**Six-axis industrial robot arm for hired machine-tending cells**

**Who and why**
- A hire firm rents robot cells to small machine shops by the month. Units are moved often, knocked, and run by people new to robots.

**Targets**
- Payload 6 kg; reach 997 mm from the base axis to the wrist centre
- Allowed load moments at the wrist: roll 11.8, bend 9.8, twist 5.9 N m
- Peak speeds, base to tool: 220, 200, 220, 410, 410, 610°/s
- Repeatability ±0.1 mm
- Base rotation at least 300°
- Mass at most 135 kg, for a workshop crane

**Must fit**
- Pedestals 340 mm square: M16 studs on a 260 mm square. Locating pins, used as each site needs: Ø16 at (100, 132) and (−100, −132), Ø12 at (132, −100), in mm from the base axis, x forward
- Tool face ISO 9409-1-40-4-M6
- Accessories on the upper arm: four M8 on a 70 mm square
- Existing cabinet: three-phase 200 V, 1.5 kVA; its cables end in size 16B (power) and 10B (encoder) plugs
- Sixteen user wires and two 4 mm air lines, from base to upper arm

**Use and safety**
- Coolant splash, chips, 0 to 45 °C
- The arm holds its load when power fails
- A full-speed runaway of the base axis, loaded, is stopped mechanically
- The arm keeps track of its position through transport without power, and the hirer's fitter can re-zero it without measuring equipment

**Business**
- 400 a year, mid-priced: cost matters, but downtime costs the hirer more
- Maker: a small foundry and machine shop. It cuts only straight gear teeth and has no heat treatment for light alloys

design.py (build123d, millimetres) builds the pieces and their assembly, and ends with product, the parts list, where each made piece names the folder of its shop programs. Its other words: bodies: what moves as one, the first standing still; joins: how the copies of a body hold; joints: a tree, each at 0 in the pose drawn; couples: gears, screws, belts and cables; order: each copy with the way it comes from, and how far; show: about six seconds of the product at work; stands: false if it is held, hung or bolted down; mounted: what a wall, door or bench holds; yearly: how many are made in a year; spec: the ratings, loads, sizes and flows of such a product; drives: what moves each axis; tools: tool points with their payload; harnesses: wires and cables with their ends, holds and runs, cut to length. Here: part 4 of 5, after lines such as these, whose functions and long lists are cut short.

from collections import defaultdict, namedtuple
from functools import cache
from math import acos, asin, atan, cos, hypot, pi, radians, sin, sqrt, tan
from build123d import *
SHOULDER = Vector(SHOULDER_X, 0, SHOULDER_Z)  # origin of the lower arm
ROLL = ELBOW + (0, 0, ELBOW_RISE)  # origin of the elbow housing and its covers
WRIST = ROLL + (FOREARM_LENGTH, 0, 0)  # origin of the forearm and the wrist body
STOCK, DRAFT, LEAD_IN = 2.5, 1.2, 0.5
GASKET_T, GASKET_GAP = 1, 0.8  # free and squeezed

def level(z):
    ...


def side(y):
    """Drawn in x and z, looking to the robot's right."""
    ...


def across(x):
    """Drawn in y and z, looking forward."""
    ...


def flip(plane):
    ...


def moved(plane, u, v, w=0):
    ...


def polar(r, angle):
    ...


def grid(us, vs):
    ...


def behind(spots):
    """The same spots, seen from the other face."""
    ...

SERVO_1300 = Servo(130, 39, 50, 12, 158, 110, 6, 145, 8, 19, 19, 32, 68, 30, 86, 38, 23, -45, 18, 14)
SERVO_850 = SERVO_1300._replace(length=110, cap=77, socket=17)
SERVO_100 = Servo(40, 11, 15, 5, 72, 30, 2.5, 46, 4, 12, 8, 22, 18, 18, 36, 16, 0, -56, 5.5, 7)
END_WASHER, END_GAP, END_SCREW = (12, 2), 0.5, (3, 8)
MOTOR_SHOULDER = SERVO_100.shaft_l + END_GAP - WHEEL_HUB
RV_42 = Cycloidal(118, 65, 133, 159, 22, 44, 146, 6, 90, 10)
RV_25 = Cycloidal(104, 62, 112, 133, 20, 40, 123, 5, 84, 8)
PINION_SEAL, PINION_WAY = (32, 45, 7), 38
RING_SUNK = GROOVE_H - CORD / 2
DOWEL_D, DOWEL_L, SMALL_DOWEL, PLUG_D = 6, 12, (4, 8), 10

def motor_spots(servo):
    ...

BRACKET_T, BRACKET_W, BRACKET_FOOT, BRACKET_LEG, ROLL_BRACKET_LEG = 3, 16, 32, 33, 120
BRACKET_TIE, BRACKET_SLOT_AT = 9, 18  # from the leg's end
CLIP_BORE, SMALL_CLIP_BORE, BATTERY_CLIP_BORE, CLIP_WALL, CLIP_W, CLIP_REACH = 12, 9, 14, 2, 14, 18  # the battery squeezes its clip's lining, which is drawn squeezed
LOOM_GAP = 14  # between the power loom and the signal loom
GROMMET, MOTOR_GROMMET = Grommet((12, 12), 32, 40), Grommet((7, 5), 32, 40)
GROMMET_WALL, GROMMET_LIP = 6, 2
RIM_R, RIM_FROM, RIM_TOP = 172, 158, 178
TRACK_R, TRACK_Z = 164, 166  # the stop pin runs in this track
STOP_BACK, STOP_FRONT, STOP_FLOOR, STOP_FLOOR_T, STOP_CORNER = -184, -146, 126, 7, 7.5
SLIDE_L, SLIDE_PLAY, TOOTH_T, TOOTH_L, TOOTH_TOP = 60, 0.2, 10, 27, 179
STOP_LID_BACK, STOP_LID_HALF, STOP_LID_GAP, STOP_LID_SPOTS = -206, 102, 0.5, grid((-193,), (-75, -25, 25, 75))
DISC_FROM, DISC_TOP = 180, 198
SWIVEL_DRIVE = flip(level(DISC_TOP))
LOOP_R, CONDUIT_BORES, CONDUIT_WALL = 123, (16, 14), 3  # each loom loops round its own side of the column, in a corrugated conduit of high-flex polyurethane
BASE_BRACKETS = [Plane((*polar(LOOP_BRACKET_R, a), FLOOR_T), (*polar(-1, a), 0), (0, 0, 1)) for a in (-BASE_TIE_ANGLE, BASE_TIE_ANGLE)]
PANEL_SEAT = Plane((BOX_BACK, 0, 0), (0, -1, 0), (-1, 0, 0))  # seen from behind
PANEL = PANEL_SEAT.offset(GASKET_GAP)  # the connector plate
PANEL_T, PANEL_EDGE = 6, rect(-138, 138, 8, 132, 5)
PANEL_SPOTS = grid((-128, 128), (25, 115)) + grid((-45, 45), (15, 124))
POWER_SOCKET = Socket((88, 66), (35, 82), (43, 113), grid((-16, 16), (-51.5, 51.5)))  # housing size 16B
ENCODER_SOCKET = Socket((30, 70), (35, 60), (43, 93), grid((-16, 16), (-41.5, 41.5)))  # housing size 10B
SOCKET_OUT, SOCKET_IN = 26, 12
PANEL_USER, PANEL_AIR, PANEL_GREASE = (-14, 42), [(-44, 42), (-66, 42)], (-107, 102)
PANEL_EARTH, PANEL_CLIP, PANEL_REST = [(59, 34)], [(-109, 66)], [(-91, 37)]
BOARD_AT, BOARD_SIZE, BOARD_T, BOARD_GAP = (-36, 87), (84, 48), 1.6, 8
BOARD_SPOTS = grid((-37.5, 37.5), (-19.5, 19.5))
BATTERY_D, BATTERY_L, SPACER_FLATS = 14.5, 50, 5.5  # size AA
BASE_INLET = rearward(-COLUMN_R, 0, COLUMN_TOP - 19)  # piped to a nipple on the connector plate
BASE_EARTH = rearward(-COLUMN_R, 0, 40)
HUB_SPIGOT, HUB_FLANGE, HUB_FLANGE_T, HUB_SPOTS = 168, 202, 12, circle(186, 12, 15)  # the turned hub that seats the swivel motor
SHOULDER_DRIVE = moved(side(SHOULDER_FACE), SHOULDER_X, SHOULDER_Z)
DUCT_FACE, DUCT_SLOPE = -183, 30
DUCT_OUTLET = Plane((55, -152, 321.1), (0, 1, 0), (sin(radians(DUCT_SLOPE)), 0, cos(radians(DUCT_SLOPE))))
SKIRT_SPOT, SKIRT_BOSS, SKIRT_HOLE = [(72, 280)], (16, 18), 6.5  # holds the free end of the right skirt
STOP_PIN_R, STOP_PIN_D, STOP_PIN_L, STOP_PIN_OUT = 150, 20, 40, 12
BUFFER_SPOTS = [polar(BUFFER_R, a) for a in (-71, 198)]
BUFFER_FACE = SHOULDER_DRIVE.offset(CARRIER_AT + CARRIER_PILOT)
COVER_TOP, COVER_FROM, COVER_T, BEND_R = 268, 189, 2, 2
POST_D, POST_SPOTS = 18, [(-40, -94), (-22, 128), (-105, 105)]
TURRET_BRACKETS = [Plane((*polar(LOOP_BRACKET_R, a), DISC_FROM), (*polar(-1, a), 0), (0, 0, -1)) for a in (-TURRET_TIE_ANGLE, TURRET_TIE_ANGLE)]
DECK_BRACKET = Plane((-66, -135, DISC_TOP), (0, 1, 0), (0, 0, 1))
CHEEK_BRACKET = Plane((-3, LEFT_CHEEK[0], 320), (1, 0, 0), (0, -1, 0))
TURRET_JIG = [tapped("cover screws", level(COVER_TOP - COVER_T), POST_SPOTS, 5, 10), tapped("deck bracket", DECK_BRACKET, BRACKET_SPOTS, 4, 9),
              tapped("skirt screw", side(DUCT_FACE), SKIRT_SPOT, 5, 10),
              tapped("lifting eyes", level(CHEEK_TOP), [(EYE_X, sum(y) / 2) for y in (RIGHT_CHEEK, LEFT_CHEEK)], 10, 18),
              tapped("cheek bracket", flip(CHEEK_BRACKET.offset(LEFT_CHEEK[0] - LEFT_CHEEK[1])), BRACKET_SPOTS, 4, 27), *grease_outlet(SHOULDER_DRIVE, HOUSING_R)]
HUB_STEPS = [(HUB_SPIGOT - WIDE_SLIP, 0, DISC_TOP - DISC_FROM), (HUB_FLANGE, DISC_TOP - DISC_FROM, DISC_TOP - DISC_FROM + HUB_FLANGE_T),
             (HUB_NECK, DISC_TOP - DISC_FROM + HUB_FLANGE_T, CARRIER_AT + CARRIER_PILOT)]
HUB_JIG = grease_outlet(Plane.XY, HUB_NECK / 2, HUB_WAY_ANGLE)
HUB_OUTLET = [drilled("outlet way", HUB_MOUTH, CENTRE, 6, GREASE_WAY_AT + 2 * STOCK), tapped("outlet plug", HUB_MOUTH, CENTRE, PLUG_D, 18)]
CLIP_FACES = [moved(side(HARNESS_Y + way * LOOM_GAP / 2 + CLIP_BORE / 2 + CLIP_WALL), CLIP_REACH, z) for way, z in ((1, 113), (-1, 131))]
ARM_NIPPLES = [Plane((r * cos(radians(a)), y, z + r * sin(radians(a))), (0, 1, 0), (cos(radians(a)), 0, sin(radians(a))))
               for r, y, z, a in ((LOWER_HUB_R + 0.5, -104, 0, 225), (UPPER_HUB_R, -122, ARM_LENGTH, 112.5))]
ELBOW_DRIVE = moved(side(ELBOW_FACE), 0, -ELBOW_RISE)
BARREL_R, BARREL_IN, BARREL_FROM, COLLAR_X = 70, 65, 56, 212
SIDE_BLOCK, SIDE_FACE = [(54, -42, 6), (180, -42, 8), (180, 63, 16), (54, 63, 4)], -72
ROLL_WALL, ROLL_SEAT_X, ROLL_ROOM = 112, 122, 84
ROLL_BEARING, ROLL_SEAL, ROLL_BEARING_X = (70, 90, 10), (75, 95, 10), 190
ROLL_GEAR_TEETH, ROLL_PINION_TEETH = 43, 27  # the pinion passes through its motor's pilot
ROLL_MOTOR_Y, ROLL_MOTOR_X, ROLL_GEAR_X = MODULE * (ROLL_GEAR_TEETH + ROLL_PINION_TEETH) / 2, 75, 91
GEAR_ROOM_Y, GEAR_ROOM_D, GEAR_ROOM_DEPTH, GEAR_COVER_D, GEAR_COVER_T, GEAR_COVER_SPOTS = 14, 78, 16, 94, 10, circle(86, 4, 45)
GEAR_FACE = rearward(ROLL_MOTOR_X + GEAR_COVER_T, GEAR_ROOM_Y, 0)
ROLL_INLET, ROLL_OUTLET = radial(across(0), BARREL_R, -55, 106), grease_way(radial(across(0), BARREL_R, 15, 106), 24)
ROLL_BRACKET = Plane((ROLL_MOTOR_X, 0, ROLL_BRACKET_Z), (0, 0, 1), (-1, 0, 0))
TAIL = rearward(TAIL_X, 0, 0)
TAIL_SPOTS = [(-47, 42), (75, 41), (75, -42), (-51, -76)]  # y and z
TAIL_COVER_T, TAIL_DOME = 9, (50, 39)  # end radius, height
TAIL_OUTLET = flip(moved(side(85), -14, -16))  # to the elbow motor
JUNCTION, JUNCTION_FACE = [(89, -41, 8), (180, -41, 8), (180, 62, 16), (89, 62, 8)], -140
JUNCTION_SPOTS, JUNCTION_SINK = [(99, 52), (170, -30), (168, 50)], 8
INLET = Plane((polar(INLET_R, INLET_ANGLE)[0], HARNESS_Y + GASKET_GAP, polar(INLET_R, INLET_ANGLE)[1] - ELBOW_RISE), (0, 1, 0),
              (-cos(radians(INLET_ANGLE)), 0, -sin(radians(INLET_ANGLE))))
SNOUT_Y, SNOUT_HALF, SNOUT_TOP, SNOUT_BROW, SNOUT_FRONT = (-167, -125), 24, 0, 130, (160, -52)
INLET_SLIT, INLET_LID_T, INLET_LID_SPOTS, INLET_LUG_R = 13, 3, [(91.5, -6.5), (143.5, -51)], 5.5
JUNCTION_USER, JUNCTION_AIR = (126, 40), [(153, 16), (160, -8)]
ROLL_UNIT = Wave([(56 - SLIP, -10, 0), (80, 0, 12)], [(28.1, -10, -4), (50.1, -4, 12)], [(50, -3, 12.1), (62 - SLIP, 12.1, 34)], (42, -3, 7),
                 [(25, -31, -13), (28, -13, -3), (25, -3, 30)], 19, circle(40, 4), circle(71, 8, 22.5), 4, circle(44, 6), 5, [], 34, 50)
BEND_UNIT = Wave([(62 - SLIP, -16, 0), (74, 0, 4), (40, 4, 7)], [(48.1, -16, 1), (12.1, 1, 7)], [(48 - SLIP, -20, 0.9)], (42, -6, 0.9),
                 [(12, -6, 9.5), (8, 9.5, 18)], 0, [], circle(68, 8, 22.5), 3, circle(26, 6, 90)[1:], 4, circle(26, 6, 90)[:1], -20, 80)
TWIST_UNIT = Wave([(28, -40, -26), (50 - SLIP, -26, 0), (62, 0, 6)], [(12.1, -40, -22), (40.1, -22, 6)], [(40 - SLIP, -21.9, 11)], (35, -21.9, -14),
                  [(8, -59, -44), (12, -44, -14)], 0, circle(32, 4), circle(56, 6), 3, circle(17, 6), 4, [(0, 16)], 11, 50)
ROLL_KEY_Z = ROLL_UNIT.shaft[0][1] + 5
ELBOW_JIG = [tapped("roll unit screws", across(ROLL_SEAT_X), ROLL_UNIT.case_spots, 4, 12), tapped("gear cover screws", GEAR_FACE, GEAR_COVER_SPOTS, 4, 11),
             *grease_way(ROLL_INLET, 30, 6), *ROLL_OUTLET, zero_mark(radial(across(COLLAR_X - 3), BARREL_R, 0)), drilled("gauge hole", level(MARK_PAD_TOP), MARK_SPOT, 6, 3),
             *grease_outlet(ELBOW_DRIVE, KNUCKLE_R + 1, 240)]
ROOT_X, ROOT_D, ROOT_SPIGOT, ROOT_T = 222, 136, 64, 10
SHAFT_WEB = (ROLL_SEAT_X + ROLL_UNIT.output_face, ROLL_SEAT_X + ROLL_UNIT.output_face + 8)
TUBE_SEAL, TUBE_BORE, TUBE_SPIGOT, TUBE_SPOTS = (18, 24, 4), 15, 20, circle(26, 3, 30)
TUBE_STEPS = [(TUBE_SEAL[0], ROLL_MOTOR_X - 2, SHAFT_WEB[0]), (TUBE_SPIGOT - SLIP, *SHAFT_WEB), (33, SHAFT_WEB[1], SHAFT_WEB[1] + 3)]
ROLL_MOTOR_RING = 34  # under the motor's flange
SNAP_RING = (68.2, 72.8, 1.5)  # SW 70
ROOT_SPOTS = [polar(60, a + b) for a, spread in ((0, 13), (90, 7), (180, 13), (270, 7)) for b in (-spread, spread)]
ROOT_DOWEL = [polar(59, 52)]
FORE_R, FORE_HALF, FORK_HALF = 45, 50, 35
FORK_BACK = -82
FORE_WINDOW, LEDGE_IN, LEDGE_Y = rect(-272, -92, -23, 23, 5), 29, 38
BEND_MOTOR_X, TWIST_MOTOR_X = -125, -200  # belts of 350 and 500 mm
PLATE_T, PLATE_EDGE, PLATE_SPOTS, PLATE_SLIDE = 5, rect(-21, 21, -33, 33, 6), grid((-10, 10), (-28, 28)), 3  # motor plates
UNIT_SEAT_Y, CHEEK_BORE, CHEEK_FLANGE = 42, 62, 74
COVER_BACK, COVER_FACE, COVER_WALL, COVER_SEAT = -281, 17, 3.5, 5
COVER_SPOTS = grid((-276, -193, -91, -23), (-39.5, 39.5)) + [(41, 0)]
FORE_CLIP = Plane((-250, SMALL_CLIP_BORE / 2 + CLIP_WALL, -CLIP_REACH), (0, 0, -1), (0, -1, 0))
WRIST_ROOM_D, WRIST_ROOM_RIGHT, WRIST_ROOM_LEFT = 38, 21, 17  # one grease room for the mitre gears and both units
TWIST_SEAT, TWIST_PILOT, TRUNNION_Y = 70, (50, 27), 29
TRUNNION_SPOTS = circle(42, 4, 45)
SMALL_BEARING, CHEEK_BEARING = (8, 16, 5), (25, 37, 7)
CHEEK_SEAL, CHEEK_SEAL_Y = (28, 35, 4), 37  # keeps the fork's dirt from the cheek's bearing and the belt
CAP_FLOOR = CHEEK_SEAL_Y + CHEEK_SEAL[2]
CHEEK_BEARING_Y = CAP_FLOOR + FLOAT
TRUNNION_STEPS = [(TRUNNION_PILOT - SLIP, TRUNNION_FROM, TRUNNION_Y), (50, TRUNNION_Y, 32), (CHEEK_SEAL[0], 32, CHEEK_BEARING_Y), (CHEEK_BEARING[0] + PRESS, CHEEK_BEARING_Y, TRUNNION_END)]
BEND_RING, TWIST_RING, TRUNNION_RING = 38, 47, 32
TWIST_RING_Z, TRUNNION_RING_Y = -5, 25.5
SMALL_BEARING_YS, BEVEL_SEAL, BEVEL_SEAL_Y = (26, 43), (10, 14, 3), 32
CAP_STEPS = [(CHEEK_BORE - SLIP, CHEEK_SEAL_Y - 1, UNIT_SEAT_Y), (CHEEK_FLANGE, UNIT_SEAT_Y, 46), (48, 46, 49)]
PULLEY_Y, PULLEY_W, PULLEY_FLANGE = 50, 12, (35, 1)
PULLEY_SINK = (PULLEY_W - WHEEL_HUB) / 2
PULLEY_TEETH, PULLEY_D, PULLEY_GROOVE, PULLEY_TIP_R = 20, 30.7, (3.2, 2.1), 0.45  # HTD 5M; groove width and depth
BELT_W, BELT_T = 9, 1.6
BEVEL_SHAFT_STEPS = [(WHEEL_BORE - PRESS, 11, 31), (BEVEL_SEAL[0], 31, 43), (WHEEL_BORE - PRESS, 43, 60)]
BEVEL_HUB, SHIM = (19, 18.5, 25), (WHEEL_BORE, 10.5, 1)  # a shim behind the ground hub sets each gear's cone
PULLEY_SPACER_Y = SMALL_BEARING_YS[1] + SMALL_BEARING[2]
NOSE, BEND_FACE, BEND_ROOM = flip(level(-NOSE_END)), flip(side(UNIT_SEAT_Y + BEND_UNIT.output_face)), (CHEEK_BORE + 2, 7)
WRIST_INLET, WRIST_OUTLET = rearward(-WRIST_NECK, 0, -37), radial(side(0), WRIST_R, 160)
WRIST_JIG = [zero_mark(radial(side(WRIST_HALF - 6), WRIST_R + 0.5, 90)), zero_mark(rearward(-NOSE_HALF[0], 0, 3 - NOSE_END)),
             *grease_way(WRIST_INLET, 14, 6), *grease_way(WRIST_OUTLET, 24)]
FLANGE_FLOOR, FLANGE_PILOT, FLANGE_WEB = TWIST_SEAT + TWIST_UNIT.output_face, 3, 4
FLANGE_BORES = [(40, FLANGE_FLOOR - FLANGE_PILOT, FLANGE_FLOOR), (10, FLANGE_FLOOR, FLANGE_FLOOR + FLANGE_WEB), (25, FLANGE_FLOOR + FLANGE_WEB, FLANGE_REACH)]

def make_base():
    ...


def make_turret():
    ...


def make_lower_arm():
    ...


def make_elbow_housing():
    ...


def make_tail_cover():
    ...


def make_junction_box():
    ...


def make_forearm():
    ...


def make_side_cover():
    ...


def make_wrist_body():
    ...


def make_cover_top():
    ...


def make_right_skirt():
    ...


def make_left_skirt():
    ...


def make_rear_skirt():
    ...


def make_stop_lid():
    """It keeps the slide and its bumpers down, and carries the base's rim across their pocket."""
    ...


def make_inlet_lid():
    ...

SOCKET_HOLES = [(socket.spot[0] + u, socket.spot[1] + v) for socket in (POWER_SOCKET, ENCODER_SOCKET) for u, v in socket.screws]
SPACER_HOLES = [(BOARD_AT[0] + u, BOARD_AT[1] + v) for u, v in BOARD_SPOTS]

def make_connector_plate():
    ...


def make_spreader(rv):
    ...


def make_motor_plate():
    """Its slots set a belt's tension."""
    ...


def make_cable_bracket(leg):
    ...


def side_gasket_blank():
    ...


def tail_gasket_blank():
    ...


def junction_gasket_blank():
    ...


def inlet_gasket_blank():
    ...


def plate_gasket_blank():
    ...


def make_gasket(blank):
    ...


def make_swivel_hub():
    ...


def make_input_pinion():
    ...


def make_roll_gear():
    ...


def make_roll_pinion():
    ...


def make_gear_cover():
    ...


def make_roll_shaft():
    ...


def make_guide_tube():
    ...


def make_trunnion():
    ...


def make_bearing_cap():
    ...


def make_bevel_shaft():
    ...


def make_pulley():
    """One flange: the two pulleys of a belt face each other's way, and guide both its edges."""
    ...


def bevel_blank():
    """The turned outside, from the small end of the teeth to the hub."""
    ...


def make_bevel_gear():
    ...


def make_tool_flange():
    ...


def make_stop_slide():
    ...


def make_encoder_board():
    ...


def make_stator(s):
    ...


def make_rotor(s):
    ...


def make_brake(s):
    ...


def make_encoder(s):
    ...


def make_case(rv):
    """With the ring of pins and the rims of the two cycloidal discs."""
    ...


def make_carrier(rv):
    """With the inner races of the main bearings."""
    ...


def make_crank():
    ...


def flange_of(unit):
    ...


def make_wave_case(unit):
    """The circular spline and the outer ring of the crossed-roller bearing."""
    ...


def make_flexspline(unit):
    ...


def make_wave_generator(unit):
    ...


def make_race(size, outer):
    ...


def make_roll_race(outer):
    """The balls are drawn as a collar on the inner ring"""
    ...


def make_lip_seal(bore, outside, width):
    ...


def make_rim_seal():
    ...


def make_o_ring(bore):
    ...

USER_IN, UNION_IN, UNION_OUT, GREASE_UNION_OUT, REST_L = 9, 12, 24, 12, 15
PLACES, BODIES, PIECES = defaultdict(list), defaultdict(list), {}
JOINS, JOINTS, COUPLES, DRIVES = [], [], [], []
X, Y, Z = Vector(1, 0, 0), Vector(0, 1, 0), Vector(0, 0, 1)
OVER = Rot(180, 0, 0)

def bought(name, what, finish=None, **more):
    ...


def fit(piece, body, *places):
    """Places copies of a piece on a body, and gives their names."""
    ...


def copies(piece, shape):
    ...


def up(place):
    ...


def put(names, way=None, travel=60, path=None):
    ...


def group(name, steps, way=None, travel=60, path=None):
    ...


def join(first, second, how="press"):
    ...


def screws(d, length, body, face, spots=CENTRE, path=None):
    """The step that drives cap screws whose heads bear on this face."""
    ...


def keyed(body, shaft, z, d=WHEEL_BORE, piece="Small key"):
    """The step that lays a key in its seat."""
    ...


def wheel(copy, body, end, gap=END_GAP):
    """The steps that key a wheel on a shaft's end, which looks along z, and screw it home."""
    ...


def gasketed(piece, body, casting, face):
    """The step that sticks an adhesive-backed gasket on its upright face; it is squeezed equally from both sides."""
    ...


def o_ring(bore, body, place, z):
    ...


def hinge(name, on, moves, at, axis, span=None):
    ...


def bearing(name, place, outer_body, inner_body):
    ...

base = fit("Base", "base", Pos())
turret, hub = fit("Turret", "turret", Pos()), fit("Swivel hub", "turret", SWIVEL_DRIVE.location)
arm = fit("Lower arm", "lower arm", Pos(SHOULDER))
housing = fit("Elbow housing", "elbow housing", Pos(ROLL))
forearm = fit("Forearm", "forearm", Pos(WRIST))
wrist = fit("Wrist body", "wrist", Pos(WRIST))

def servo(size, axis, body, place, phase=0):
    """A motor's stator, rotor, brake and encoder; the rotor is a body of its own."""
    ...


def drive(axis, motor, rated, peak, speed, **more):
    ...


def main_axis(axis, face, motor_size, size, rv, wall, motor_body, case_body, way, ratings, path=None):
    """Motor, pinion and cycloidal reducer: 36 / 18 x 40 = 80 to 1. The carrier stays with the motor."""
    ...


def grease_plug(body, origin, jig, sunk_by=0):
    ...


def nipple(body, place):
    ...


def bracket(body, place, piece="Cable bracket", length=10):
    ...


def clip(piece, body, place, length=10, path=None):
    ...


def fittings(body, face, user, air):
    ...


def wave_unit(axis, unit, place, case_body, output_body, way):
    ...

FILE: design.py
def belt_drive(axis, flank, motor_x, turn, driven, phase, ratings, **more):
    """A motor across the forearm, and its belt to a pulley on the bend axis, 1 to 1."""
    face, out, rotor = flank * Pos(motor_x, 0, LEDGE_Y), up(flank), f"{axis} rotor"
    motor, plate = servo("100 W", axis, "forearm", face * Rot(0, 0, turn), -turn), fit("Motor plate", "forearm", face)
    near, far, tip = flank * Pos(motor_x, 0, PULLEY_Y), flank * Pos(0, 0, PULLEY_Y) * Rot(0, 0, phase), Pos(0, 0, PULLEY_W - PULLEY_SINK - END_GAP)
    pulleys = fit("Pulley", rotor, near) + fit("Pulley", driven, far * Pos(0, 0, PULLEY_W) * OVER)
    name = f"{axis.title()} belt"
    bought(name, f"toothed belt HTD {5 * PULLEY_TEETH - 2 * motor_x}-5M-{BELT_W}", "black rubber", material="rubber CR", grams=15)
    belt = fit(name, "forearm", flank * Pos(0, 0, PULLEY_Y + (PULLEY_W - BELT_W) / 2))
    COUPLES.append({"follows": rotor, "drive": driven, "between": pulleys, "belt": belt[0]})
    drive(axis, motor, *ratings, **more)
    return [*group(f"{axis} motor", [put(motor), put(plate, out, 30), screws(4, 10, "forearm", face * Pos(0, 0, -SERVO_100.flange) * OVER, behind(motor_spots(SERVO_100))),
                                     *wheel(pulleys[:1], rotor, near * tip)], out, 120),
            screws(4, 12, "forearm", face * Pos(0, 0, PLATE_T), PLATE_SPOTS), put(belt, out, 20), *wheel(pulleys[1:], driven, far * tip)]


# Ratings at the joint: motor torque x ratio x 0.8 (strain wave 0.7), or the reducer's own where that is less.
swivel = main_axis("swivel", SWIVEL_DRIVE.location, "850 W", "RV42", RV_42, hub, "turret", "base", 1, (345, 880, 220), [Z * 67, X * -60, Z * 8, X * -200])
shoulder = main_axis("shoulder", SHOULDER_DRIVE.location, "1300 W", "RV42", RV_42, turret, "turret", "lower arm", -1, (412, 1029, 200))
elbow = main_axis("elbow", Pos(ROLL) * ELBOW_DRIVE.location, "850 W", "RV25", RV_25, housing, "elbow housing", "lower arm", -1, (245, 612, 220))

stop_pin = fit("Stop pin", "turret", Pos(STOP_PIN_R, 0, DISC_FROM - STOP_PIN_OUT))
join(stop_pin, turret)
stop_slide, rim_seal = fit("Stop slide", "base", Pos()), fit("Rim seal", "base", Pos())
slide_ends = [Plane(((STOP_BACK + STOP_FRONT) / 2, way * SLIDE_L / 2, (STOP_FLOOR + TRACK_Z) / 2), X, Y * way) for way in (1, -1)]
slide_pads = [fit("Swivel bumper", "base", face.location) for face in slide_ends]
for pad in slide_pads:
    join(pad, stop_slide, "glue")
join(rim_seal, base, "glue")
ORDER = [
    put(base), *group("swivel stop", [put(stop_slide), *(put(pad, face.z_dir, 10) for pad, face in zip(slide_pads, slide_ends))], Z),
    put(fit("Stop lid", "base", Pos(0, 0, TRACK_Z)), Z, 20), screws(8, 30, "base", Pos(0, 0, RIM_TOP), STOP_LID_SPOTS), put(rim_seal, Z, 20),
    put(fit("Grease union", "base", BASE_INLET.location), -X, 12),
    screws(5, 6, "base", BASE_EARTH.location), *(step for face in BASE_BRACKETS for step in bracket("base", face.location)), *swivel.reducer,
    *group("turret", [put(turret), put(hub, -Z), grease_plug("turret", SWIVEL_DRIVE.location, HUB_JIG),
                      screws(8, 30, "turret", SWIVEL_DRIVE.location * Pos(0, 0, HUB_STEPS[1][2]), HUB_SPOTS), *swivel.seal, *shoulder.seal,
                      put(stop_pin, -Z, 40), grease_plug("turret", SWIVEL_DRIVE.location, HUB_OUTLET, 2 * STOCK), grease_plug("turret", Pos(), TURRET_JIG),
                      *(step for face in (*TURRET_BRACKETS, DECK_BRACKET, CHEEK_BRACKET) for step in bracket("turret", face.location)),
                      put(fit("Buffer", "turret", *(BUFFER_FACE.location * Pos(*spot) for spot in BUFFER_SPOTS)), -Y, 30)], Z, 80),
    *swivel.carrier, *swivel.motor,
    *group("lower arm", [put(arm), *shoulder.reducer, *elbow.reducer, *(nipple("lower arm", Pos(SHOULDER) * p.location) for p in ARM_NIPPLES),
                         *(step for face in CLIP_FACES for step in clip("Cable clip", "lower arm", Pos(SHOULDER) * face.location))], -Y, 160),
    *shoulder.carrier, *shoulder.motor]

# roll: 43 / 27 x 50 = 79.6 to 1
axis_x = Pos(ROLL) * across(0).location
roll_unit = wave_unit("Roll", ROLL_UNIT, axis_x * Pos(0, 0, ROLL_SEAT_X), "elbow housing", "forearm", 1)
roll_face = axis_x * Pos(ROLL_MOTOR_Y, 0, ROLL_MOTOR_X)
gear_at, pinion_at, lid_at = axis_x * Pos(0, 0, ROLL_GEAR_X), roll_face * Pos(0, 0, MOTOR_SHOULDER), Pos(ROLL) * GEAR_FACE.location
roll_motor = servo("100 W", "roll", "elbow housing", roll_face * Rot(0, 0, 180), 180)
gear_cover, tube_seal = fit("Gear cover", "elbow housing", lid_at), fit("Tube seal", "elbow housing", axis_x * Pos(0, 0, ROLL_MOTOR_X))
box_at, tail_at = Pos(ROLL - Y * GASKET_GAP), Pos(ROLL - X * GASKET_GAP)
roll_gear, roll_pinion = fit("Roll gear", "roll input", gear_at), fit("Roll pinion", "roll rotor", pinion_at)
COUPLES.append({"follows": "roll rotor", "drive": "roll input", "ratio": -ROLL_GEAR_TEETH / ROLL_PINION_TEETH, "between": roll_pinion + roll_gear})
drive("roll", roll_motor, 17.5, 44, 410)
roll_outer, roll_inner = bearing("6814", axis_x * Pos(0, 0, ROLL_BEARING_X), "elbow housing", "forearm")
roll_seal = fit("Roll seal", "elbow housing", axis_x * Pos(0, 0, COLLAR_X) * OVER)
roll_shaft, guide_tube = fit("Roll shaft", "forearm", axis_x), fit("Guide tube", "forearm", axis_x)
root_dowel = fit("Dowel", "forearm", axis_x * Pos(*ROOT_DOWEL[0], ROOT_X - DOWEL_L / 2))
snap_ring = fit("Snap ring", "forearm", axis_x * Pos(0, 0, ROLL_BEARING_X - SNAP_RING[2]))
for pair in ((roll_outer, housing), (roll_inner, roll_shaft), (snap_ring, roll_shaft, "snap"), (roll_seal, housing),
             (root_dowel, roll_shaft), (roll_gear, roll_unit[2:]), (tube_seal, gear_cover)):
    join(*pair)
ORDER += [
    *group("elbow housing", [
        put(housing), *elbow.seal, grease_plug("elbow housing", Pos(ROLL), ELBOW_JIG),
        nipple("elbow housing", Pos(ROLL) * ROLL_INLET.location), grease_plug("elbow housing", Pos(ROLL), ROLL_OUTLET),
        *group("roll reducer", [put(roll_unit), keyed("roll input", axis_x, ROLL_SEAT_X + ROLL_KEY_Z, ROLL_UNIT.shaft[0][0]), put(roll_gear, -X, 30)], X, 140),
        screws(4, 20, "elbow housing", axis_x * Pos(0, 0, ROLL_SEAT_X + flange_of(ROLL_UNIT)), ROLL_UNIT.case_spots),
        *group("roll shaft", [put(roll_shaft), put(roll_seal, -X, 70), put(roll_outer + roll_inner, -X), put(snap_ring, -X, 45),
                              put(guide_tube, X, 160), screws(3, 10, "forearm", axis_x * Pos(0, 0, TUBE_STEPS[-1][2]), TUBE_SPOTS), put(root_dowel, X, 15)], X, 140),
        screws(5, 16, "forearm", axis_x * Pos(0, 0, SHAFT_WEB[1]), ROLL_UNIT.output_spots),
        *group("gear cover", [put(gear_cover), put(tube_seal, -X, 10), *bracket("elbow housing", Pos(ROLL) * ROLL_BRACKET.location, "Roll bracket", 8),
                              put(o_ring(ROLL_MOTOR_RING, "elbow housing", roll_face, RING_SUNK), -X, 10),
                              *group("roll motor", [put(roll_motor), *wheel(roll_pinion, "roll rotor", roll_face * Pos(0, 0, SERVO_100.shaft_l))], -X, 40),
                              screws(4, 10, "elbow housing", roll_face * Pos(0, 0, -SERVO_100.flange) * OVER, behind(motor_spots(SERVO_100)))], -X, 160),
        screws(4, 20, "elbow housing", lid_at * Pos(0, 0, GEAR_COVER_T), GEAR_COVER_SPOTS, [X * -140]),
        put(fit("Small grommet", "elbow housing", Pos(ROLL) * TAIL_OUTLET.location), Y, 20)], Y, 60),
    *elbow.carrier, *elbow.motor,
    gasketed("Junction gasket", "elbow housing", housing, Pos(ROLL) * side(SIDE_FACE).location), gasketed("Plate gasket", "base", base, PANEL_SEAT.location),
    put(fit("Junction box", "elbow housing", box_at), -Y, 45), screws(6, 70, "elbow housing", box_at * side(JUNCTION_FACE + JUNCTION_SINK).location, JUNCTION_SPOTS),
    put(fit("Grommet", "turret", DUCT_OUTLET.location), DUCT_OUTLET.z_dir, 20)]

# bend: 80 to 1 in the left cheek; twist: mitre gears from the right cheek, then 50 to 1
left, right, down = (Pos(WRIST) * plane.location for plane in (flip(side(0)), side(0), flip(level(0))))
bend_unit = wave_unit("Bend", BEND_UNIT, left * Pos(0, 0, UNIT_SEAT_Y), "forearm", "wrist", -1)
twist_unit = wave_unit("Twist", TWIST_UNIT, down * Pos(0, 0, TWIST_SEAT), "wrist", "flange", 1)
driver_at, follower_at = right * Rot(0, 0, -90), down * Rot(0, 0, -90)
hinge("bevel shaft", "wrist", "bevel shaft", WRIST, -Y)
bevels = fit("Bevel gear", "bevel shaft", driver_at) + fit("Bevel gear", "twist input", follower_at)
COUPLES.append({"follows": "bevel shaft", "drive": "twist input", "ratio": -1, "between": bevels})
bevel_shaft, trunnion, cap = fit("Bevel shaft", "bevel shaft", driver_at), fit("Trunnion", "wrist", right), fit("Bearing cap", "forearm", right)
small = [bearing("688", right * Pos(0, 0, y), "wrist", "bevel shaft") for y in SMALL_BEARING_YS]
cheek_outer, cheek_inner = bearing("6805", right * Pos(0, 0, CHEEK_BEARING_Y), "forearm", "wrist")
bevel_seal = fit("Bevel seal", "wrist", right * Pos(0, 0, BEVEL_SEAL_Y + BEVEL_SEAL[2]) * OVER)
cheek_seal = fit("Cheek seal", "forearm", right * Pos(0, 0, CAP_FLOOR) * OVER)
bumper = fit("Wrist bumper", "forearm", Pos(WRIST) * across(FORK_BACK).location)
bend_pin = fit("Small dowel", "wrist", Pos(WRIST) * moved(BEND_FACE, *BEND_UNIT.output_pin[0], -SMALL_DOWEL[1] / 2).location)
twist_pin = fit("Small dowel", "flange", down * Pos(*TWIST_UNIT.output_pin[0], FLANGE_FLOOR - SMALL_DOWEL[1] / 2))
tool_flange = fit("Tool flange", "flange", down)
# The wrist's dowels are pressed into body and flange on the bench, so that no press works through a crossed-roller bearing.
for pair in ((small[0][0], trunnion), (bevel_seal, trunnion), (cheek_inner, trunnion), (cheek_seal, cap),
             (bend_pin, wrist), (twist_pin, tool_flange), (bumper, forearm, "glue")):
    join(*pair)


def mitre(gear, body, apex):
    tip = BEVEL_SHAFT_STEPS[0][1]
    return [put(fit("Shim", body, apex * Pos(0, 0, BEVEL_HUB[2])), -up(apex), 20), *wheel(gear, body, apex * Pos(0, 0, tip) * OVER, tip - bevel_blank()[0][1])]


ORDER += [
    *group("forearm", [
        put(forearm), put(bumper, X, 130), *clip("Small cable clip", "forearm", Pos(WRIST) * FORE_CLIP.location, path=[Y * -2, Z * 6, Y * -70]),
        *group("wrist body", [put(wrist), put(bend_pin, Y, 15), nipple("wrist", Pos(WRIST) * WRIST_INLET.location), grease_plug("wrist", Pos(WRIST), WRIST_JIG)], X, 100),
        *group("bend reducer", [put(bend_unit), put(o_ring(BEND_RING, "wrist", left, UNIT_SEAT_Y + BEND_UNIT.output_face + RING_SUNK), -Y, 10)], Y, 40),
        screws(3, 10, "forearm", left * Pos(0, 0, UNIT_SEAT_Y + flange_of(BEND_UNIT)), BEND_UNIT.case_spots),
        screws(4, 12, "wrist", right * Pos(0, 0, -WRIST_ROOM_LEFT), behind(BEND_UNIT.output_spots)),
        *group("twist reducer", [put(twist_unit), put(o_ring(TWIST_RING, "wrist", down, TWIST_SEAT + TWIST_RING_Z), Z),
                                 *mitre(bevels[1:], "twist input", follower_at)], -Z, 90),
        screws(3, 12, "wrist", down * Pos(0, 0, TWIST_SEAT + flange_of(TWIST_UNIT)), TWIST_UNIT.case_spots),
        *group("tool flange", [put(tool_flange), put(twist_pin, Z, 10)], -Z, 20),
        screws(4, 12, "flange", down * Pos(0, 0, FLANGE_BORES[-1][1]), TWIST_UNIT.output_spots),
        *group("trunnion", [put(trunnion), put(o_ring(TRUNNION_RING, "wrist", right, TRUNNION_RING_Y), Y, 10), put(bevel_seal, Y, 15), put([*small[0][0], *small[0][1]], Y, 15),
                            put(bevel_shaft, -Y, 45), put([*small[1][0], *small[1][1]], -Y, 25), *mitre(bevels[:1], "bevel shaft", driver_at)], -Y, 50),
        screws(3, 8, "wrist", right * Pos(0, 0, TRUNNION_STEPS[1][2]), TRUNNION_SPOTS),
        *group("bearing cap", [put(cap), put(cheek_seal, -Y, 15)], -Y, 35), put(cheek_outer + cheek_inner, -Y, 30),
        screws(3, 10, "forearm", right * Pos(0, 0, CAP_STEPS[1][2]), BEND_UNIT.case_spots)], X, 30),
    *(screws(6, 18, "forearm", axis_x * Pos(0, 0, ROOT_X + ROOT_T), ROOT_SPOTS[2 * k:2 * k + 2], [X * 20, way * 40]) for k, way in enumerate((Y, Z, -Y, -Z)))]
LAST_BEFORE_WIRING = ORDER[-1]["put"][0]
# The wrist motors are plugged in before they slide into the forearm.
ORDER += [*belt_drive("bend", left, BEND_MOTOR_X, 0, "bend input", 0, (15, 29, 410)),
          put(fit("Spacer ring", "bevel shaft", driver_at * Pos(0, 0, PULLEY_SPACER_Y)), -Y, 20),
          *belt_drive("twist", right, TWIST_MOTOR_X, 180, "bevel shaft", -90, (7, 23, 610), **{"with": "bend"})]

# connector plate and covers
outside, inside = PANEL.offset(PANEL_T).location, PANEL.location * OVER
board_at = PANEL.location * Pos(*BOARD_AT, -BOARD_GAP) * OVER
battery_clip = PANEL.location * Pos(*PANEL_CLIP[0]) * OVER * Rot(0, 0, 180)
battery_at = battery_clip * Pos(-CLIP_REACH, PANEL_REST[0][1] + SPACER_FLATS / 2 + BATTERY_L - PANEL_CLIP[0][1], BATTERY_D / 2 + CLIP_WALL) * Rot(90, 0, 0)
earth_at = PANEL.location * Pos(*PANEL_EARTH[0]) * OVER
inlet_lid_at = box_at * side(SNOUT_Y[0] - GASKET_GAP).location
cover = [fit(piece, "turret", Pos()) for piece in ("Cover top", "Right skirt", "Left skirt", "Rear skirt")]
for skirt in cover[1:]:
    join(skirt, cover[0], "weld")  # TIG corner seams; the rear skirt is welded to its two neighbours too
ORDER += [
    *group("connector plate", [
        put(fit("Connector plate", "base", PANEL.location)),
        *(put(fit(piece, "base", outside * Pos(*kind.spot)), -X, 20) for piece, kind in (("Power socket", POWER_SOCKET), ("Encoder socket", ENCODER_SOCKET))),
        put(fit("Bulkhead nipple", "base", outside * Pos(*PANEL_GREASE)), -X, 20),
        screws(4, 10, "base", outside * Pos(0, 0, 4), SOCKET_HOLES), *fittings("base", outside, PANEL_USER, PANEL_AIR),
        put(fit("Spacer", "base", *(inside * Pos(*spot) for spot in behind(SPACER_HOLES))), X, 10), put(fit("Encoder board", "base", board_at), X, 10),
        screws(3, 6, "base", board_at * Pos(0, 0, BOARD_T), BOARD_SPOTS), screws(5, 6, "base", earth_at),
        put(fit("Battery rest", "base", inside * Pos(*behind(PANEL_REST)[0])), X, 10),
        *clip("Battery clip", "base", battery_clip, 8), put(fit("Battery", "base", battery_at), Z, 40)], -X, 150),
    screws(5, 12, "base", outside, PANEL_SPOTS),
    *group("turret cover", [put(cover[0]), *(put(skirt, -Z, 90) for skirt in cover[1:])], -X, 270), screws(5, 10, "turret", Pos(0, 0, COVER_TOP), POST_SPOTS),
    screws(5, 10, "turret", side(DUCT_FACE - COVER_T).location, SKIRT_SPOT),
    # The user cable and the hoses are drawn out through their holes, and plugged into socket and unions outside the junction box.
    *fittings("elbow housing", box_at * side(JUNCTION_FACE).location, JUNCTION_USER, JUNCTION_AIR), put(fit("Grommet", "elbow housing", box_at * INLET.location), INLET.z_dir, 20),
    gasketed("Inlet gasket", "elbow housing", ["Junction box-1"], box_at * side(SNOUT_Y[0]).location), put(fit("Inlet lid", "elbow housing", inlet_lid_at), -Y, 20),
    put(fit("Lid screw", "elbow housing", *(inlet_lid_at * Pos(*spot, INLET_LID_T) for spot in INLET_LID_SPOTS)), -Y, 10),
    gasketed("Tail gasket", "elbow housing", housing, Pos(ROLL) * TAIL.location),
    put(fit("Tail cover", "elbow housing", tail_at), -X, 50), screws(4, 16, "elbow housing", tail_at * TAIL.offset(TAIL_COVER_T - 1).location, behind(TAIL_SPOTS))]
join(["Battery clip-1"], ["Battery-1"], "clamp")
for grommet, wall in (("Grommet-1", turret), ("Grommet-2", ["Junction box-1"]), ("Small grommet-1", housing)):
    join([grommet], wall)  # rubber grommets are sold oversize, and drawn at the size of their holes
for flank in (right, left):
    ORDER += [gasketed("Side gasket", "forearm", forearm, flank * Pos(0, 0, FORE_HALF)), put(fit("Side cover", "forearm", flank * Pos(0, 0, FORE_HALF + GASKET_GAP)), up(flank), 30),
              screws(4, 12, "forearm", flank * Pos(0, 0, FORE_HALF + GASKET_GAP + COVER_SEAT), COVER_SPOTS)]

# ================================================================ wiring
# The cabinet (three-phase 200 V, 1.5 kVA) holds the breaker and fuses, the six drives, the brake relays and the two-channel
# stop circuit, which cuts motor power and the brake supply, so that the brakes close. Its two cables end at the connector plate.
#   200 V from each drive    power socket -> U, V, W, PE of each motor: swivel 7 A (18 A peak), shoulder 10 A (20), elbow 7 A (13), wrist axes 0.9 A
#   24 V from the relays     power socket -> each brake: 0.5 A on the main axes, 0.3 A on the wrist
#   5 V, 0.9 A               encoder socket, two poles each way -> encoder board -> each encoder, 0.15 A; the farthest loses 0.1 V when warm
#   5 V sense                encoder board -> encoder socket, so that the cabinet makes up for the loss in its own cable
#   3.6 V battery            encoder board, through a diode -> each encoder's turn counter
#   screens                  each encoder's frame -> encoder board, earthed by its spacers -> encoder socket
#   16 user wires, 2 hoses   connector plate -> junction box
# Power and signals run in two looms, each in a closed, oil-proof PUR sleeve. They are threaded upward with their plugs on,
# and the wrist's harness plugs into them behind the tail cover. Looms, hoses and grease line lie in service loops in the base's box, so that
# the connector plate comes 150 mm off with everything plugged in; a new battery goes into the board's spare socket before the old one is pulled.
AXES = ("swivel", "shoulder", "elbow", "roll", "bend", "twist")
WRIST_AXES = AXES[4:]
POWER_PINS = {"U": "red", "V": "white", "W": "blue", "PE": "green-yellow", "BK+": "orange", "BK-": "grey"}
SUPPLY_PAIR, DATA_PAIR = ("red 0.2 mm2", "black 0.2 mm2"), ("blue 0.08 mm2", "white 0.08 mm2")
ENCODER_PINS, ENCODER_COLOURS = ("+5V", "GND", "VBAT", "GND", "D+", "D-", "FG", "FG"), (*SUPPLY_PAIR, "violet 0.08 mm2", "brown 0.08 mm2", *DATA_PAIR, "screen")
ENCODER_HEADERS = {"J1": AXES[:2], "J2": AXES[2:]}
CABINET_SUPPLY = [(colour, 0.45) for colour in SUPPLY_PAIR * 2] + [("pink 0.08 mm2", 0.01), ("grey 0.08 mm2", 0.01)]
CABINET_CORES = [*CABINET_SUPPLY, *((colour, 0.02) for colour in (*DATA_PAIR * len(AXES), "screen"))]
CABINET_PINS = [*("+5V", "GND") * (len(CABINET_SUPPLY) // 2), *(f"{axis.upper()}_{line}" for axis in AXES for line in ("D+", "D-")), "FG", "FG"]
MOTOR_WIRES = dict(zip(AXES, (("AWG14", 7), ("AWG14", 10), ("AWG16", 7), *[("AWG22", 0.9)] * 3)))
POWER, SIGNAL = 1, -1  # the side that each loom takes


def place_of(copy):
    piece, _, number = copy.rpartition("-")
    return PLACES[piece][int(number) - 1]


def on(copy, at, **ways):
    """A point and directions of a copy, in the product's frame."""
    plane = Plane(place_of(copy))
    return {"at": [round(v, 2) for v in plane.from_local_coords(at)], **{k: [round(v, 4) for v in plane.from_local_coords(way) - plane.origin] for k, way in ways.items()}}


def end(copy, by, at, out, row=(0, 1, 0), **more):
    return {"on": copy, "by": by, **on(copy, at, out=out, row=row), **more}


def tie(copy, bundle, way=POWER):
    """A bundle across the bracket's leg, on the side of its foot or on the other."""
    return {"tie": copy, **on(copy, (BRACKET_T / 2 + way * (BRACKET_T + bundle) / 2, 0, BRACKET_LEG - BRACKET_TIE), along=(0, 1, 0))}


def clipped(copy, bore):
    return {"by": copy, **on(copy, (-CLIP_REACH, 0, bore / 2 + CLIP_WALL), along=(0, 1, 0))}


def gripped(copy, way):
    return {"by": copy, **on(copy, (way * LOOM_GAP / 2, 0, -GROMMET_WALL / 2), along=(0, 0, 1))}


def fork(at, along):
    return {"at": list(at), "along": list(along)}


def round_column(way, angle, z, r=LOOP_R):
    return [*(round(v, 1) for v in polar(r, -way * angle)), z]


def swivel_loop(way):
    """It rolls round the column as the turret swivels; the conduit keeps its bend open and the wires off the iron."""
    return {"via": ["base", 590, *(round_column(way, *spot) for spot in ((100, 28), (50, 30), (24, 97), (50, 164), (100, 166))), "turret"], "cover": f"PUR conduit {CONDUIT_BORES[way == SIGNAL]}"}


def in_elbow(*at):
    return list(ROLL + at)


def in_forearm(*at):
    return list(WRIST + at)


def encoder_net(axis, line):
    return f"{axis.upper()}_{line}" if line[0] == "D" else line


def sleeved(*via):
    return {"via": list(via), "cover": "dark green sleeve"}


def socket_end(copy, spots):
    return end(copy, "ferrule", (0, 0, -SOCKET_IN), (0, 0, -1), pins={str(n): on(copy, (*spot, -SOCKET_IN))["at"] for n, spot in enumerate(spots, 1)})


def motor_end(axis, way):
    stator = next(d["by"][0] for d in DRIVES if d["joint"] == axis)
    s = {"1300": SERVO_1300, "850": SERVO_850, "100": SERVO_100}[stator.split()[0]]
    if s.socket:
        plugs, mouth = (f"M{s.socket} 6", "M12 8"), ((-s.frame / 2 - s.socket_h, way * s.socket_y, s.socket_z), (-1, 0, 0))
    else:
        out = -1 if axis == "roll" else 1
        plugs, mouth = ("Micro-Fit 2x3", "DF11 2x4"), ((-(s.frame + s.socket_h) / 2 - 0.3, way * s.socket_y, s.socket_z + 9 * out), (0, 0, out))
    return end(stator, plugs[way == SIGNAL], *mouth, keyed="by the length of its lead, and a marker sleeve", **({"exit": list(Y)} if axis == "elbow" else {}))


def wrist_plug(way, out, mate):
    """One half of a plug pair behind the tail cover."""
    return {"body": "elbow housing", "by": "Micro-Fit 2x6" if way == POWER else "DF11 2x8", "at": in_elbow(-4, -42, 2 - 12 * way), "out": list(out), "row": list(Z), "mates": mate}


def power_wires(axis, starts, stops):
    size, amps = MOTOR_WIRES[axis]
    return [["PE" if line == "PE" else f"{axis.upper()}_{line}", start, stop, f"{'AWG24' if 'BK' in line else size} PTFE flex 600 V {colour}", 0.5 if "BK" in line else amps * (line != "PE")]
            for (line, colour), start, stop in zip(POWER_PINS.items(), starts, stops)]


def pins(plug, first=0, count=len(POWER_PINS)):
    return [f"{plug}.{first + n + 1}" for n in range(count)]


def encoder_cable(axis, start, first, stop, last=0):
    """Supply, battery and data pairs in one screen."""
    return {"kind": "2x0.2+4x0.08 screened twisted robot cable", "d": 3.6, "from": start, "to": stop,
            "cores": [[encoder_net(axis, line), str(first + n), str(last + n), colour, 0.15 if n < 3 else 0.02] for n, (line, colour) in enumerate(zip(ENCODER_PINS, ENCODER_COLOURS), 1)]}


def far_end(axis, count):
    """The plug at which an axis's wires leave a loom, and the pins before theirs."""
    return ("wrist", count * WRIST_AXES.index(axis)) if axis in WRIST_AXES else (axis, 0)


def socket_pins(k):
    """The main motors' phases and earths take the twelve large poles."""
    return pins("socket", 4 * k, 4) + pins("socket", 12 + 2 * k, 2) if k < 3 else pins("socket", 6 * k)


def loom_holds(way):
    """Where a loom is held or forks."""
    second = way == SIGNAL
    conduit = CONDUIT_BORES[second] + 2 * CONDUIT_WALL
    slot = fork(round_column(way, 184, 194, LOOP_R + 9), (0, -0.7, 0.7)) if second else fork(round_column(way, 170, 192, LOOP_R - 9), Z)
    return {"panel": fork((-178, -22, 88) if second else (-140, 12, 28), Y), "base": tie(f"Cable bracket-{1 + second}", conduit), "turret": tie(f"Cable bracket-{3 + second}", conduit),
            "slot": slot, "motors": fork((-182 + 14 * second, -30, 238 - 12 * second), Y), "deck": tie("Cable bracket-5", CLIP_BORE - 1, way),
            "cheek": tie("Cable bracket-6", MOTOR_GROMMET.bores[second], way), "duct": gripped("Grommet-1", way), "arm": clipped(f"Cable clip-{1 + second}", CLIP_BORE),
            "inlet": gripped("Grommet-2", way), "box": fork(in_elbow(128 - 4 * way, -122 + 6 * way, -22 - 2 * way), (0.1, 0.9, 0.4)),
            "tail": fork(in_elbow(44, -42, 2 - 10 * way), -X), "outlet": gripped("Small grommet-1", way)}


POWER_POLES = grid((-9, 0, 9), (-34, -25, -16, -7)) + grid((-12.5, -7.5, -2.5, 2.5, 7.5, 12.5), (4, 10, 16, 22)) + grid((-8, 8), (33,))
# Each earth screw clamps its ring and a toothed washer on bare metal; its head is drawn on the face
POWER_LOOM = {
    "name": "Power", "after": LAST_BEFORE_WIRING, "holds": loom_holds(POWER),
    "ends": {"socket": socket_end("Power socket-1", POWER_POLES), "earth": end("Screw M5x6-2", "ring M5", (0, 0, 0), (0, -1, 0), (0, 0, 1)),
             "base_earth": end("Screw M5x6-1", "ring M5", (0, 0, 0), (1, 0, 0), (0, 0, 1)), "wrist": wrist_plug(POWER, X, "Wrist.power"),
             **{f"air{n}": end(f"Air union-{n}", "fitting", (0, 0, -UNION_IN), (0, 0, -1)) for n in (1, 2, 3, 4)}, **{axis: motor_end(axis, POWER) for axis in AXES[:4]}},
    "wires": [["PE", "socket.37", "earth.1", "AWG14 PTFE green-yellow"], ["PE", "socket.38", "base_earth.1", "AWG14 PTFE green-yellow"],
              *(wire for k, axis in enumerate(AXES) for wire in power_wires(axis, socket_pins(k), pins(*far_end(axis, len(POWER_PINS)))))],
    "cables": [{"kind": "PU hose", "d": 4, "from": f"air{n}", "to": f"air{n + 2}"} for n in (1, 2)],
    "runs": [{"via": ["socket", 270, [-198, -55, 42], [-192, 10, 26], [-182, 50, 26], [-152, 52, 26], "panel"], "cover": "ties"},
             ["socket", 95, [-215, -72, 68], [-236, -58, 66], "earth"],
             ["base_earth", 130, [-104, 44, 44], [-130, 44, 34], "panel"], ["air1", 255, [-205, 62, 46], [-190, 108, 40], [-150, 88, 30], "panel"],
             ["air2", 245, [-212, 80, 40], [-186, 116, 32], [-146, 86, 26], "panel"], sleeved("panel", 110, "base"), swivel_loop(POWER),
             sleeved("turret", 67, "slot"), sleeved("slot", 200, [-104, -66, 248], [-160, -72, 250], "motors"), sleeved("motors", 60, "swivel"),
             sleeved("motors", 340, [-172, 40, 225], [-100, 78, 215], [-40, 84, 228], "cheek"), sleeved("cheek", 180, [-24, 70, 405], "shoulder"),
             sleeved("slot", 150, [-106, -62, 228], [-94, -108, 224], "deck"), sleeved("deck", 175, [10, -142, 252], "duct"),
             sleeved("duct", 280, [128, -143, 440], "arm"), sleeved("arm", 346, [168, -144, 748], "inlet"), sleeved("inlet", 51, "box"),
             ["box", 125, in_elbow(138, -74, -4), "air3"], ["box", 120, in_elbow(142, -74, -18), "air4"],
             sleeved("box", 135, in_elbow(118, -84, -14), in_elbow(98, -54, -8), "tail"), ["tail", 42, "wrist"],
             ["tail", 170, in_elbow(4, -24, -24), in_elbow(-28, 30, -10), "roll"], sleeved("tail", 170, in_elbow(8, -24, -36), in_elbow(-4, 36, -34), "outlet"),
             sleeved("outlet", 235, in_elbow(-24, 120, -45), in_elbow(-85, 100, -110), "elbow")]}
SIGNAL_LOOM = {
    "name": "Signal", "after": LAST_BEFORE_WIRING, "holds": loom_holds(SIGNAL),
    "ends": {**{ref: {"board": "Encoder board-1", "ref": ref} for ref in ENCODER_HEADERS}, "wrist": wrist_plug(SIGNAL, X, "Wrist.signal"),
             **{f"user{n}": end(f"User socket-{n}", "DF11 2x8", (0, 0, -USER_IN), (0, 0, -1)) for n in (1, 2)}, **{axis: motor_end(axis, SIGNAL) for axis in AXES[:4]}},
    "cables": [{"kind": "16x0.08 robot cable", "d": 5.2, "from": "user1", "to": "user2", "cores": [[f"USER{n}", str(n), str(n), "white", 0.3] for n in range(1, 17)]},
               *(encoder_cable(axis, ref, k * len(ENCODER_PINS), *far_end(axis, len(ENCODER_PINS))) for ref, axes in ENCODER_HEADERS.items() for k, axis in enumerate(axes))],
    "runs": [["J1", 115, "panel"], ["J2", 85, "panel"], ["user1", 105, "panel"],
             sleeved("panel", 245, [-168, -62, 94], [-136, -56, 90], [-130, -20, 78], [-128, 30, 58], "base"), swivel_loop(SIGNAL),
             sleeved("turret", 96, "slot"), sleeved("slot", 175, [-122, -70, 228], [-165, -74, 228], "motors"), sleeved("motors", 80, "swivel"),
             sleeved("motors", 335, [-180, 50, 238], [-100, 84, 232], [-46, 88, 244], "cheek"), sleeved("cheek", 175, [-14, 85, 420], "shoulder"),
             sleeved("slot", 175, [-126, -60, 214], [-108, -116, 218], "deck"), sleeved("deck", 175, [10, -158, 252], "duct"),
             sleeved("duct", 298, [128, -158, 440], "arm"), sleeved("arm", 325, [168, -158, 748], "inlet"), sleeved("inlet", 60, "box"),
             ["box", 140, in_elbow(130, -78, 12), "user2"], sleeved("box", 155, in_elbow(124, -84, 2), in_elbow(98, -54, 12), "tail"), ["tail", 45, "wrist"],
             ["tail", 175, in_elbow(4, -22, 28), in_elbow(-28, 26, 24), "roll"], sleeved("tail", 175, in_elbow(4, -22, -8), in_elbow(-20, 30, -26), "outlet"),
             sleeved("outlet", 250, in_elbow(-40, 116, -40), in_elbow(-100, 100, -125), "elbow")]}
# On the roll axis the wires lie loose and parallel in their sleeve, so that each takes the twist by itself.
WRIST_HARNESS = {
    "name": "Wrist", "after": LAST_BEFORE_WIRING,
    "ends": {"power": wrist_plug(POWER, -X, "Power.wrist"), "signal": wrist_plug(SIGNAL, -X, "Signal.wrist"),
             **{f"{axis}_{name}": motor_end(axis, way) for axis in WRIST_AXES for name, way in (("power", POWER), ("encoder", SIGNAL))}},
    "holds": {"tail": fork(in_elbow(-65, -22, 6), Y), "forearm": clipped("Small cable clip-1", SMALL_CLIP_BORE), "motors": fork(in_forearm(-198, 0, -30), X),
              "roll": {"tie": "Roll bracket-1", **on("Roll bracket-1", (-SMALL_CLIP_BORE / 2, 0, ROLL_BRACKET_LEG - BRACKET_TIE), along=(0, 0, 1))}},
    "wires": [wire for k, axis in enumerate(WRIST_AXES) for wire in power_wires(axis, pins("power", k * len(POWER_PINS)), pins(f"{axis}_power"))],
    "cables": [encoder_cable(axis, "signal", k * len(ENCODER_PINS), f"{axis}_encoder") for k, axis in enumerate(WRIST_AXES)],
    "runs": [["power", 64, "tail"], ["signal", 66, "tail"], sleeved("tail", 39, "roll"), sleeved("roll", 320, "forearm"), ["forearm", 64, "motors"],
             ["motors", 70, in_forearm(-172, -20, -20), "twist_power"], ["motors", 100, in_forearm(-168, -22, -18), "twist_encoder"],
             ["motors", 85, in_forearm(-158, 22, -20), "bend_power"], ["motors", 95, in_forearm(-158, 22, -20), "bend_encoder"]]}
HARNESSES = [
    POWER_LOOM, SIGNAL_LOOM, WRIST_HARNESS,
    {"name": "Encoder link", "after": "Battery-1", "runs": [["socket", 200, [-190, -38, 66], [-158, -8, 84], [-190, 22, 104], "board"]],
     "ends": {"socket": socket_end("Encoder socket-1", grid((-7.5, -2.5, 2.5, 7.5), (-10, -5, 0, 5, 10))), "board": {"board": "Encoder board-1", "ref": "J3"}},
     "cables": [{"kind": "4x0.2+14x0.08 screened twisted cable", "d": 5.6, "from": "socket", "to": "board",
                 "cores": [[net, str(n), str(n), *wire] for n, (net, wire) in enumerate(zip(CABINET_PINS, CABINET_CORES), 1)]}]},
    {"name": "Battery lead", "after": "Battery-1", "ends": {"cell": end("Battery-1", "lead", (0, 0, 0), (0, 0, -1), pitch=2), "board": {"board": "Encoder board-1", "ref": "J4"}},
     "runs": [["cell", 55, [-216, 86, 104], "board"]], "wires": [["BAT1", "cell.1", "board.1", "AWG24 red", 0.01], ["GND", "cell.2", "board.2", "AWG24 black", 0.01]]},
    {"name": "Grease line", "after": LAST_BEFORE_WIRING, "runs": [["column", 345, [-150, 10, 106], [-168, 42, 106], [-135, 62, 100], [-145, 90, 98], "plate"]],
     "cables": [{"kind": "PA grease hose", "d": 4, "from": "column", "to": "plate"}],
     "ends": {"column": end("Grease union-1", "fitting", (0, 0, GREASE_UNION_OUT), (0, 0, 1)), "plate": end("Bulkhead nipple-1", "fitting", (0, 0, -UNION_IN), (0, 0, -1))}}]


if __name__ == "__main__":
    assembly = Compound(children=[
        *copies("Base", make_base()),  # Base
        *copies("Turret", make_turret()),  # Turret
        *copies("Lower arm", make_lower_arm()),  # Lower arm
        *copies("Elbow housing", make_elbow_housing()),  # Elbow housing
        *copies("Tail cover", make_tail_cover()),  # Tail cover
        *copies("Junction box", make_junction_box()),  # Junction box
        *copies("Forearm", make_forearm()),  # Forearm
        *copies("Side cover", make_side_cover()),  # Side cover
        *copies("Wrist body", make_wrist_body()),  # Wrist body
        *copies("Cover top", make_cover_top()),  # Cover top
        *copies("Right skirt", make_right_skirt()),  # Right skirt
        *copies("Left skirt", make_left_skirt()),  # Left skirt
        *copies("Rear skirt", make_rear_skirt()),  # Rear skirt
        *copies("Connector plate", make_connector_plate()),  # Connector plate
        *copies("Stop lid", make_stop_lid()),  # Stop lid
        *copies("Stop slide", make_stop_slide()),  # Stop slide
        *copies("Inlet lid", make_inlet_lid()),  # Inlet lid
        *copies("Motor plate", make_motor_plate()),  # Motor plate
        *copies("Cable bracket", make_cable_bracket(BRACKET_LEG)),  # Cable bracket
        *copies("Roll bracket", make_cable_bracket(ROLL_BRACKET_LEG)),  # Roll bracket
        *copies("RV42 spreader", make_spreader(RV_42)),  # RV42 spreader
        *copies("RV25 spreader", make_spreader(RV_25)),  # RV25 spreader
        *copies("Side gasket", make_gasket(side_gasket_blank())),  # Side gasket
        *copies("Tail gasket", make_gasket(tail_gasket_blank())),  # Tail gasket
        *copies("Junction gasket", make_gasket(junction_gasket_blank())),  # Junction gasket
        *copies("Inlet gasket", make_gasket(inlet_gasket_blank())),  # Inlet gasket
        *copies("Plate gasket", make_gasket(plate_gasket_blank())),  # Plate gasket
        *copies("Input pinion", make_input_pinion()),  # Input pinion
        *copies("Roll gear", make_roll_gear()),  # Roll gear
        *copies("Roll pinion", make_roll_pinion()),  # Roll pinion
        *copies("Bevel gear", make_bevel_gear()),  # Bevel gear
        *copies("Swivel hub", make_swivel_hub()),  # Swivel hub
        *copies("Bearing cap", make_bearing_cap()),  # Bearing cap
        *copies("Pulley", make_pulley()),  # Pulley
        *copies("Gear cover", make_gear_cover()),  # Gear cover
        *copies("Guide tube", make_guide_tube()),  # Guide tube
        *copies("Roll shaft", make_roll_shaft()),  # Roll shaft
        *copies("Trunnion", make_trunnion()),  # Trunnion
        *copies("Bevel shaft", make_bevel_shaft()),  # Bevel shaft
        *copies("Tool flange", make_tool_flange()),  # Tool flange
        *copies("Encoder board", make_encoder_board()),  # Encoder board
        *copies("1300 W stator", make_stator(SERVO_1300)),  # 1300 W stator
        *copies("1300 W rotor", make_rotor(SERVO_1300)),  # 1300 W rotor
        *copies("1300 W brake", make_brake(SERVO_1300)),  # 1300 W brake
        *copies("1300 W encoder", make_encoder(SERVO_1300)),  # 1300 W encoder
        *copies("850 W stator", make_stator(SERVO_850)),  # 850 W stator
        *copies("850 W rotor", make_rotor(SERVO_850)),  # 850 W rotor
        *copies("850 W brake", make_brake(SERVO_850)),  # 850 W brake
        *copies("850 W encoder", make_encoder(SERVO_850)),  # 850 W encoder
        *copies("100 W stator", make_stator(SERVO_100)),  # 100 W stator
        *copies("100 W rotor", make_rotor(SERVO_100)),  # 100 W rotor
        *copies("100 W brake", make_brake(SERVO_100)),  # 100 W brake
        *copies("100 W encoder", make_encoder(SERVO_100)),  # 100 W encoder
        *copies("RV42 case", make_case(RV_42)),  # RV42 case
        *copies("RV42 carrier", make_carrier(RV_42)),  # RV42 carrier
        *copies("RV42 crank", make_crank()),  # RV42 crank
        *copies("O-ring 110", make_o_ring(110)),  # O-ring 110
        *copies("O-ring 134", make_o_ring(134)),  # O-ring 134
        *copies("RV25 case", make_case(RV_25)),  # RV25 case
        *copies("RV25 carrier", make_carrier(RV_25)),  # RV25 carrier
        *copies("RV25 crank", make_crank()),  # RV25 crank
        *copies("O-ring 96", make_o_ring(96)),  # O-ring 96
        *copies("O-ring 113", make_o_ring(113)),  # O-ring 113
        *copies("O-ring 32", make_o_ring(TRUNNION_RING)),  # O-ring 32
        *copies("O-ring 34", make_o_ring(ROLL_MOTOR_RING)),  # O-ring 34
        *copies("O-ring 38", make_o_ring(BEND_RING)),  # O-ring 38
        *copies("O-ring 47", make_o_ring(TWIST_RING)),  # O-ring 47
        *copies("Roll circular spline", make_wave_case(ROLL_UNIT)),  # Roll circular spline
        *copies("Roll flexspline", make_flexspline(ROLL_UNIT)),  # Roll flexspline
        *copies("Roll wave generator", make_wave_generator(ROLL_UNIT)),  # Roll wave generator
        *copies("Bend circular spline", make_wave_case(BEND_UNIT)),  # Bend circular spline
        *copies("Bend flexspline", make_flexspline(BEND_UNIT)),  # Bend flexspline
        *copies("Bend wave generator", make_wave_generator(BEND_UNIT)),  # Bend wave generator
        *copies("Twist circular spline", make_wave_case(TWIST_UNIT)),  # Twist circular spline
        *copies("Twist flexspline", make_flexspline(TWIST_UNIT)),  # Twist flexspline
        *copies("Twist wave generator", make_wave_generator(TWIST_UNIT)),  # Twist wave generator
        *copies("688 outer ring", make_race(SMALL_BEARING, outer=True)),  # 688 outer ring
        *copies("6805 outer ring", make_race(CHEEK_BEARING, outer=True)),  # 6805 outer ring
        *copies("6814 outer ring", make_roll_race(outer=True)),  # 6814 outer ring
        *copies("688 inner ring", make_race(SMALL_BEARING, outer=False)),  # 688 inner ring
        *copies("6805 inner ring", make_race(CHEEK_BEARING, outer=False)),  # 6805 inner ring
        *copies("6814 inner ring", make_roll_race(outer=False)),  # 6814 inner ring
        *copies("Pinion seal", make_lip_seal(*PINION_SEAL)),  # Pinion seal
        *copies("Roll seal", make_lip_seal(*ROLL_SEAL)),  # Roll seal
        *copies("Tube seal", make_lip_seal(*TUBE_SEAL)),  # Tube seal
        *copies("Bevel seal", make_lip_seal(*BEVEL_SEAL)),  # Bevel seal
        *copies("Cheek seal", make_lip_seal(*CHEEK_SEAL)),  # Cheek seal
        *copies("Rim seal", make_rim_seal()),  # Rim seal
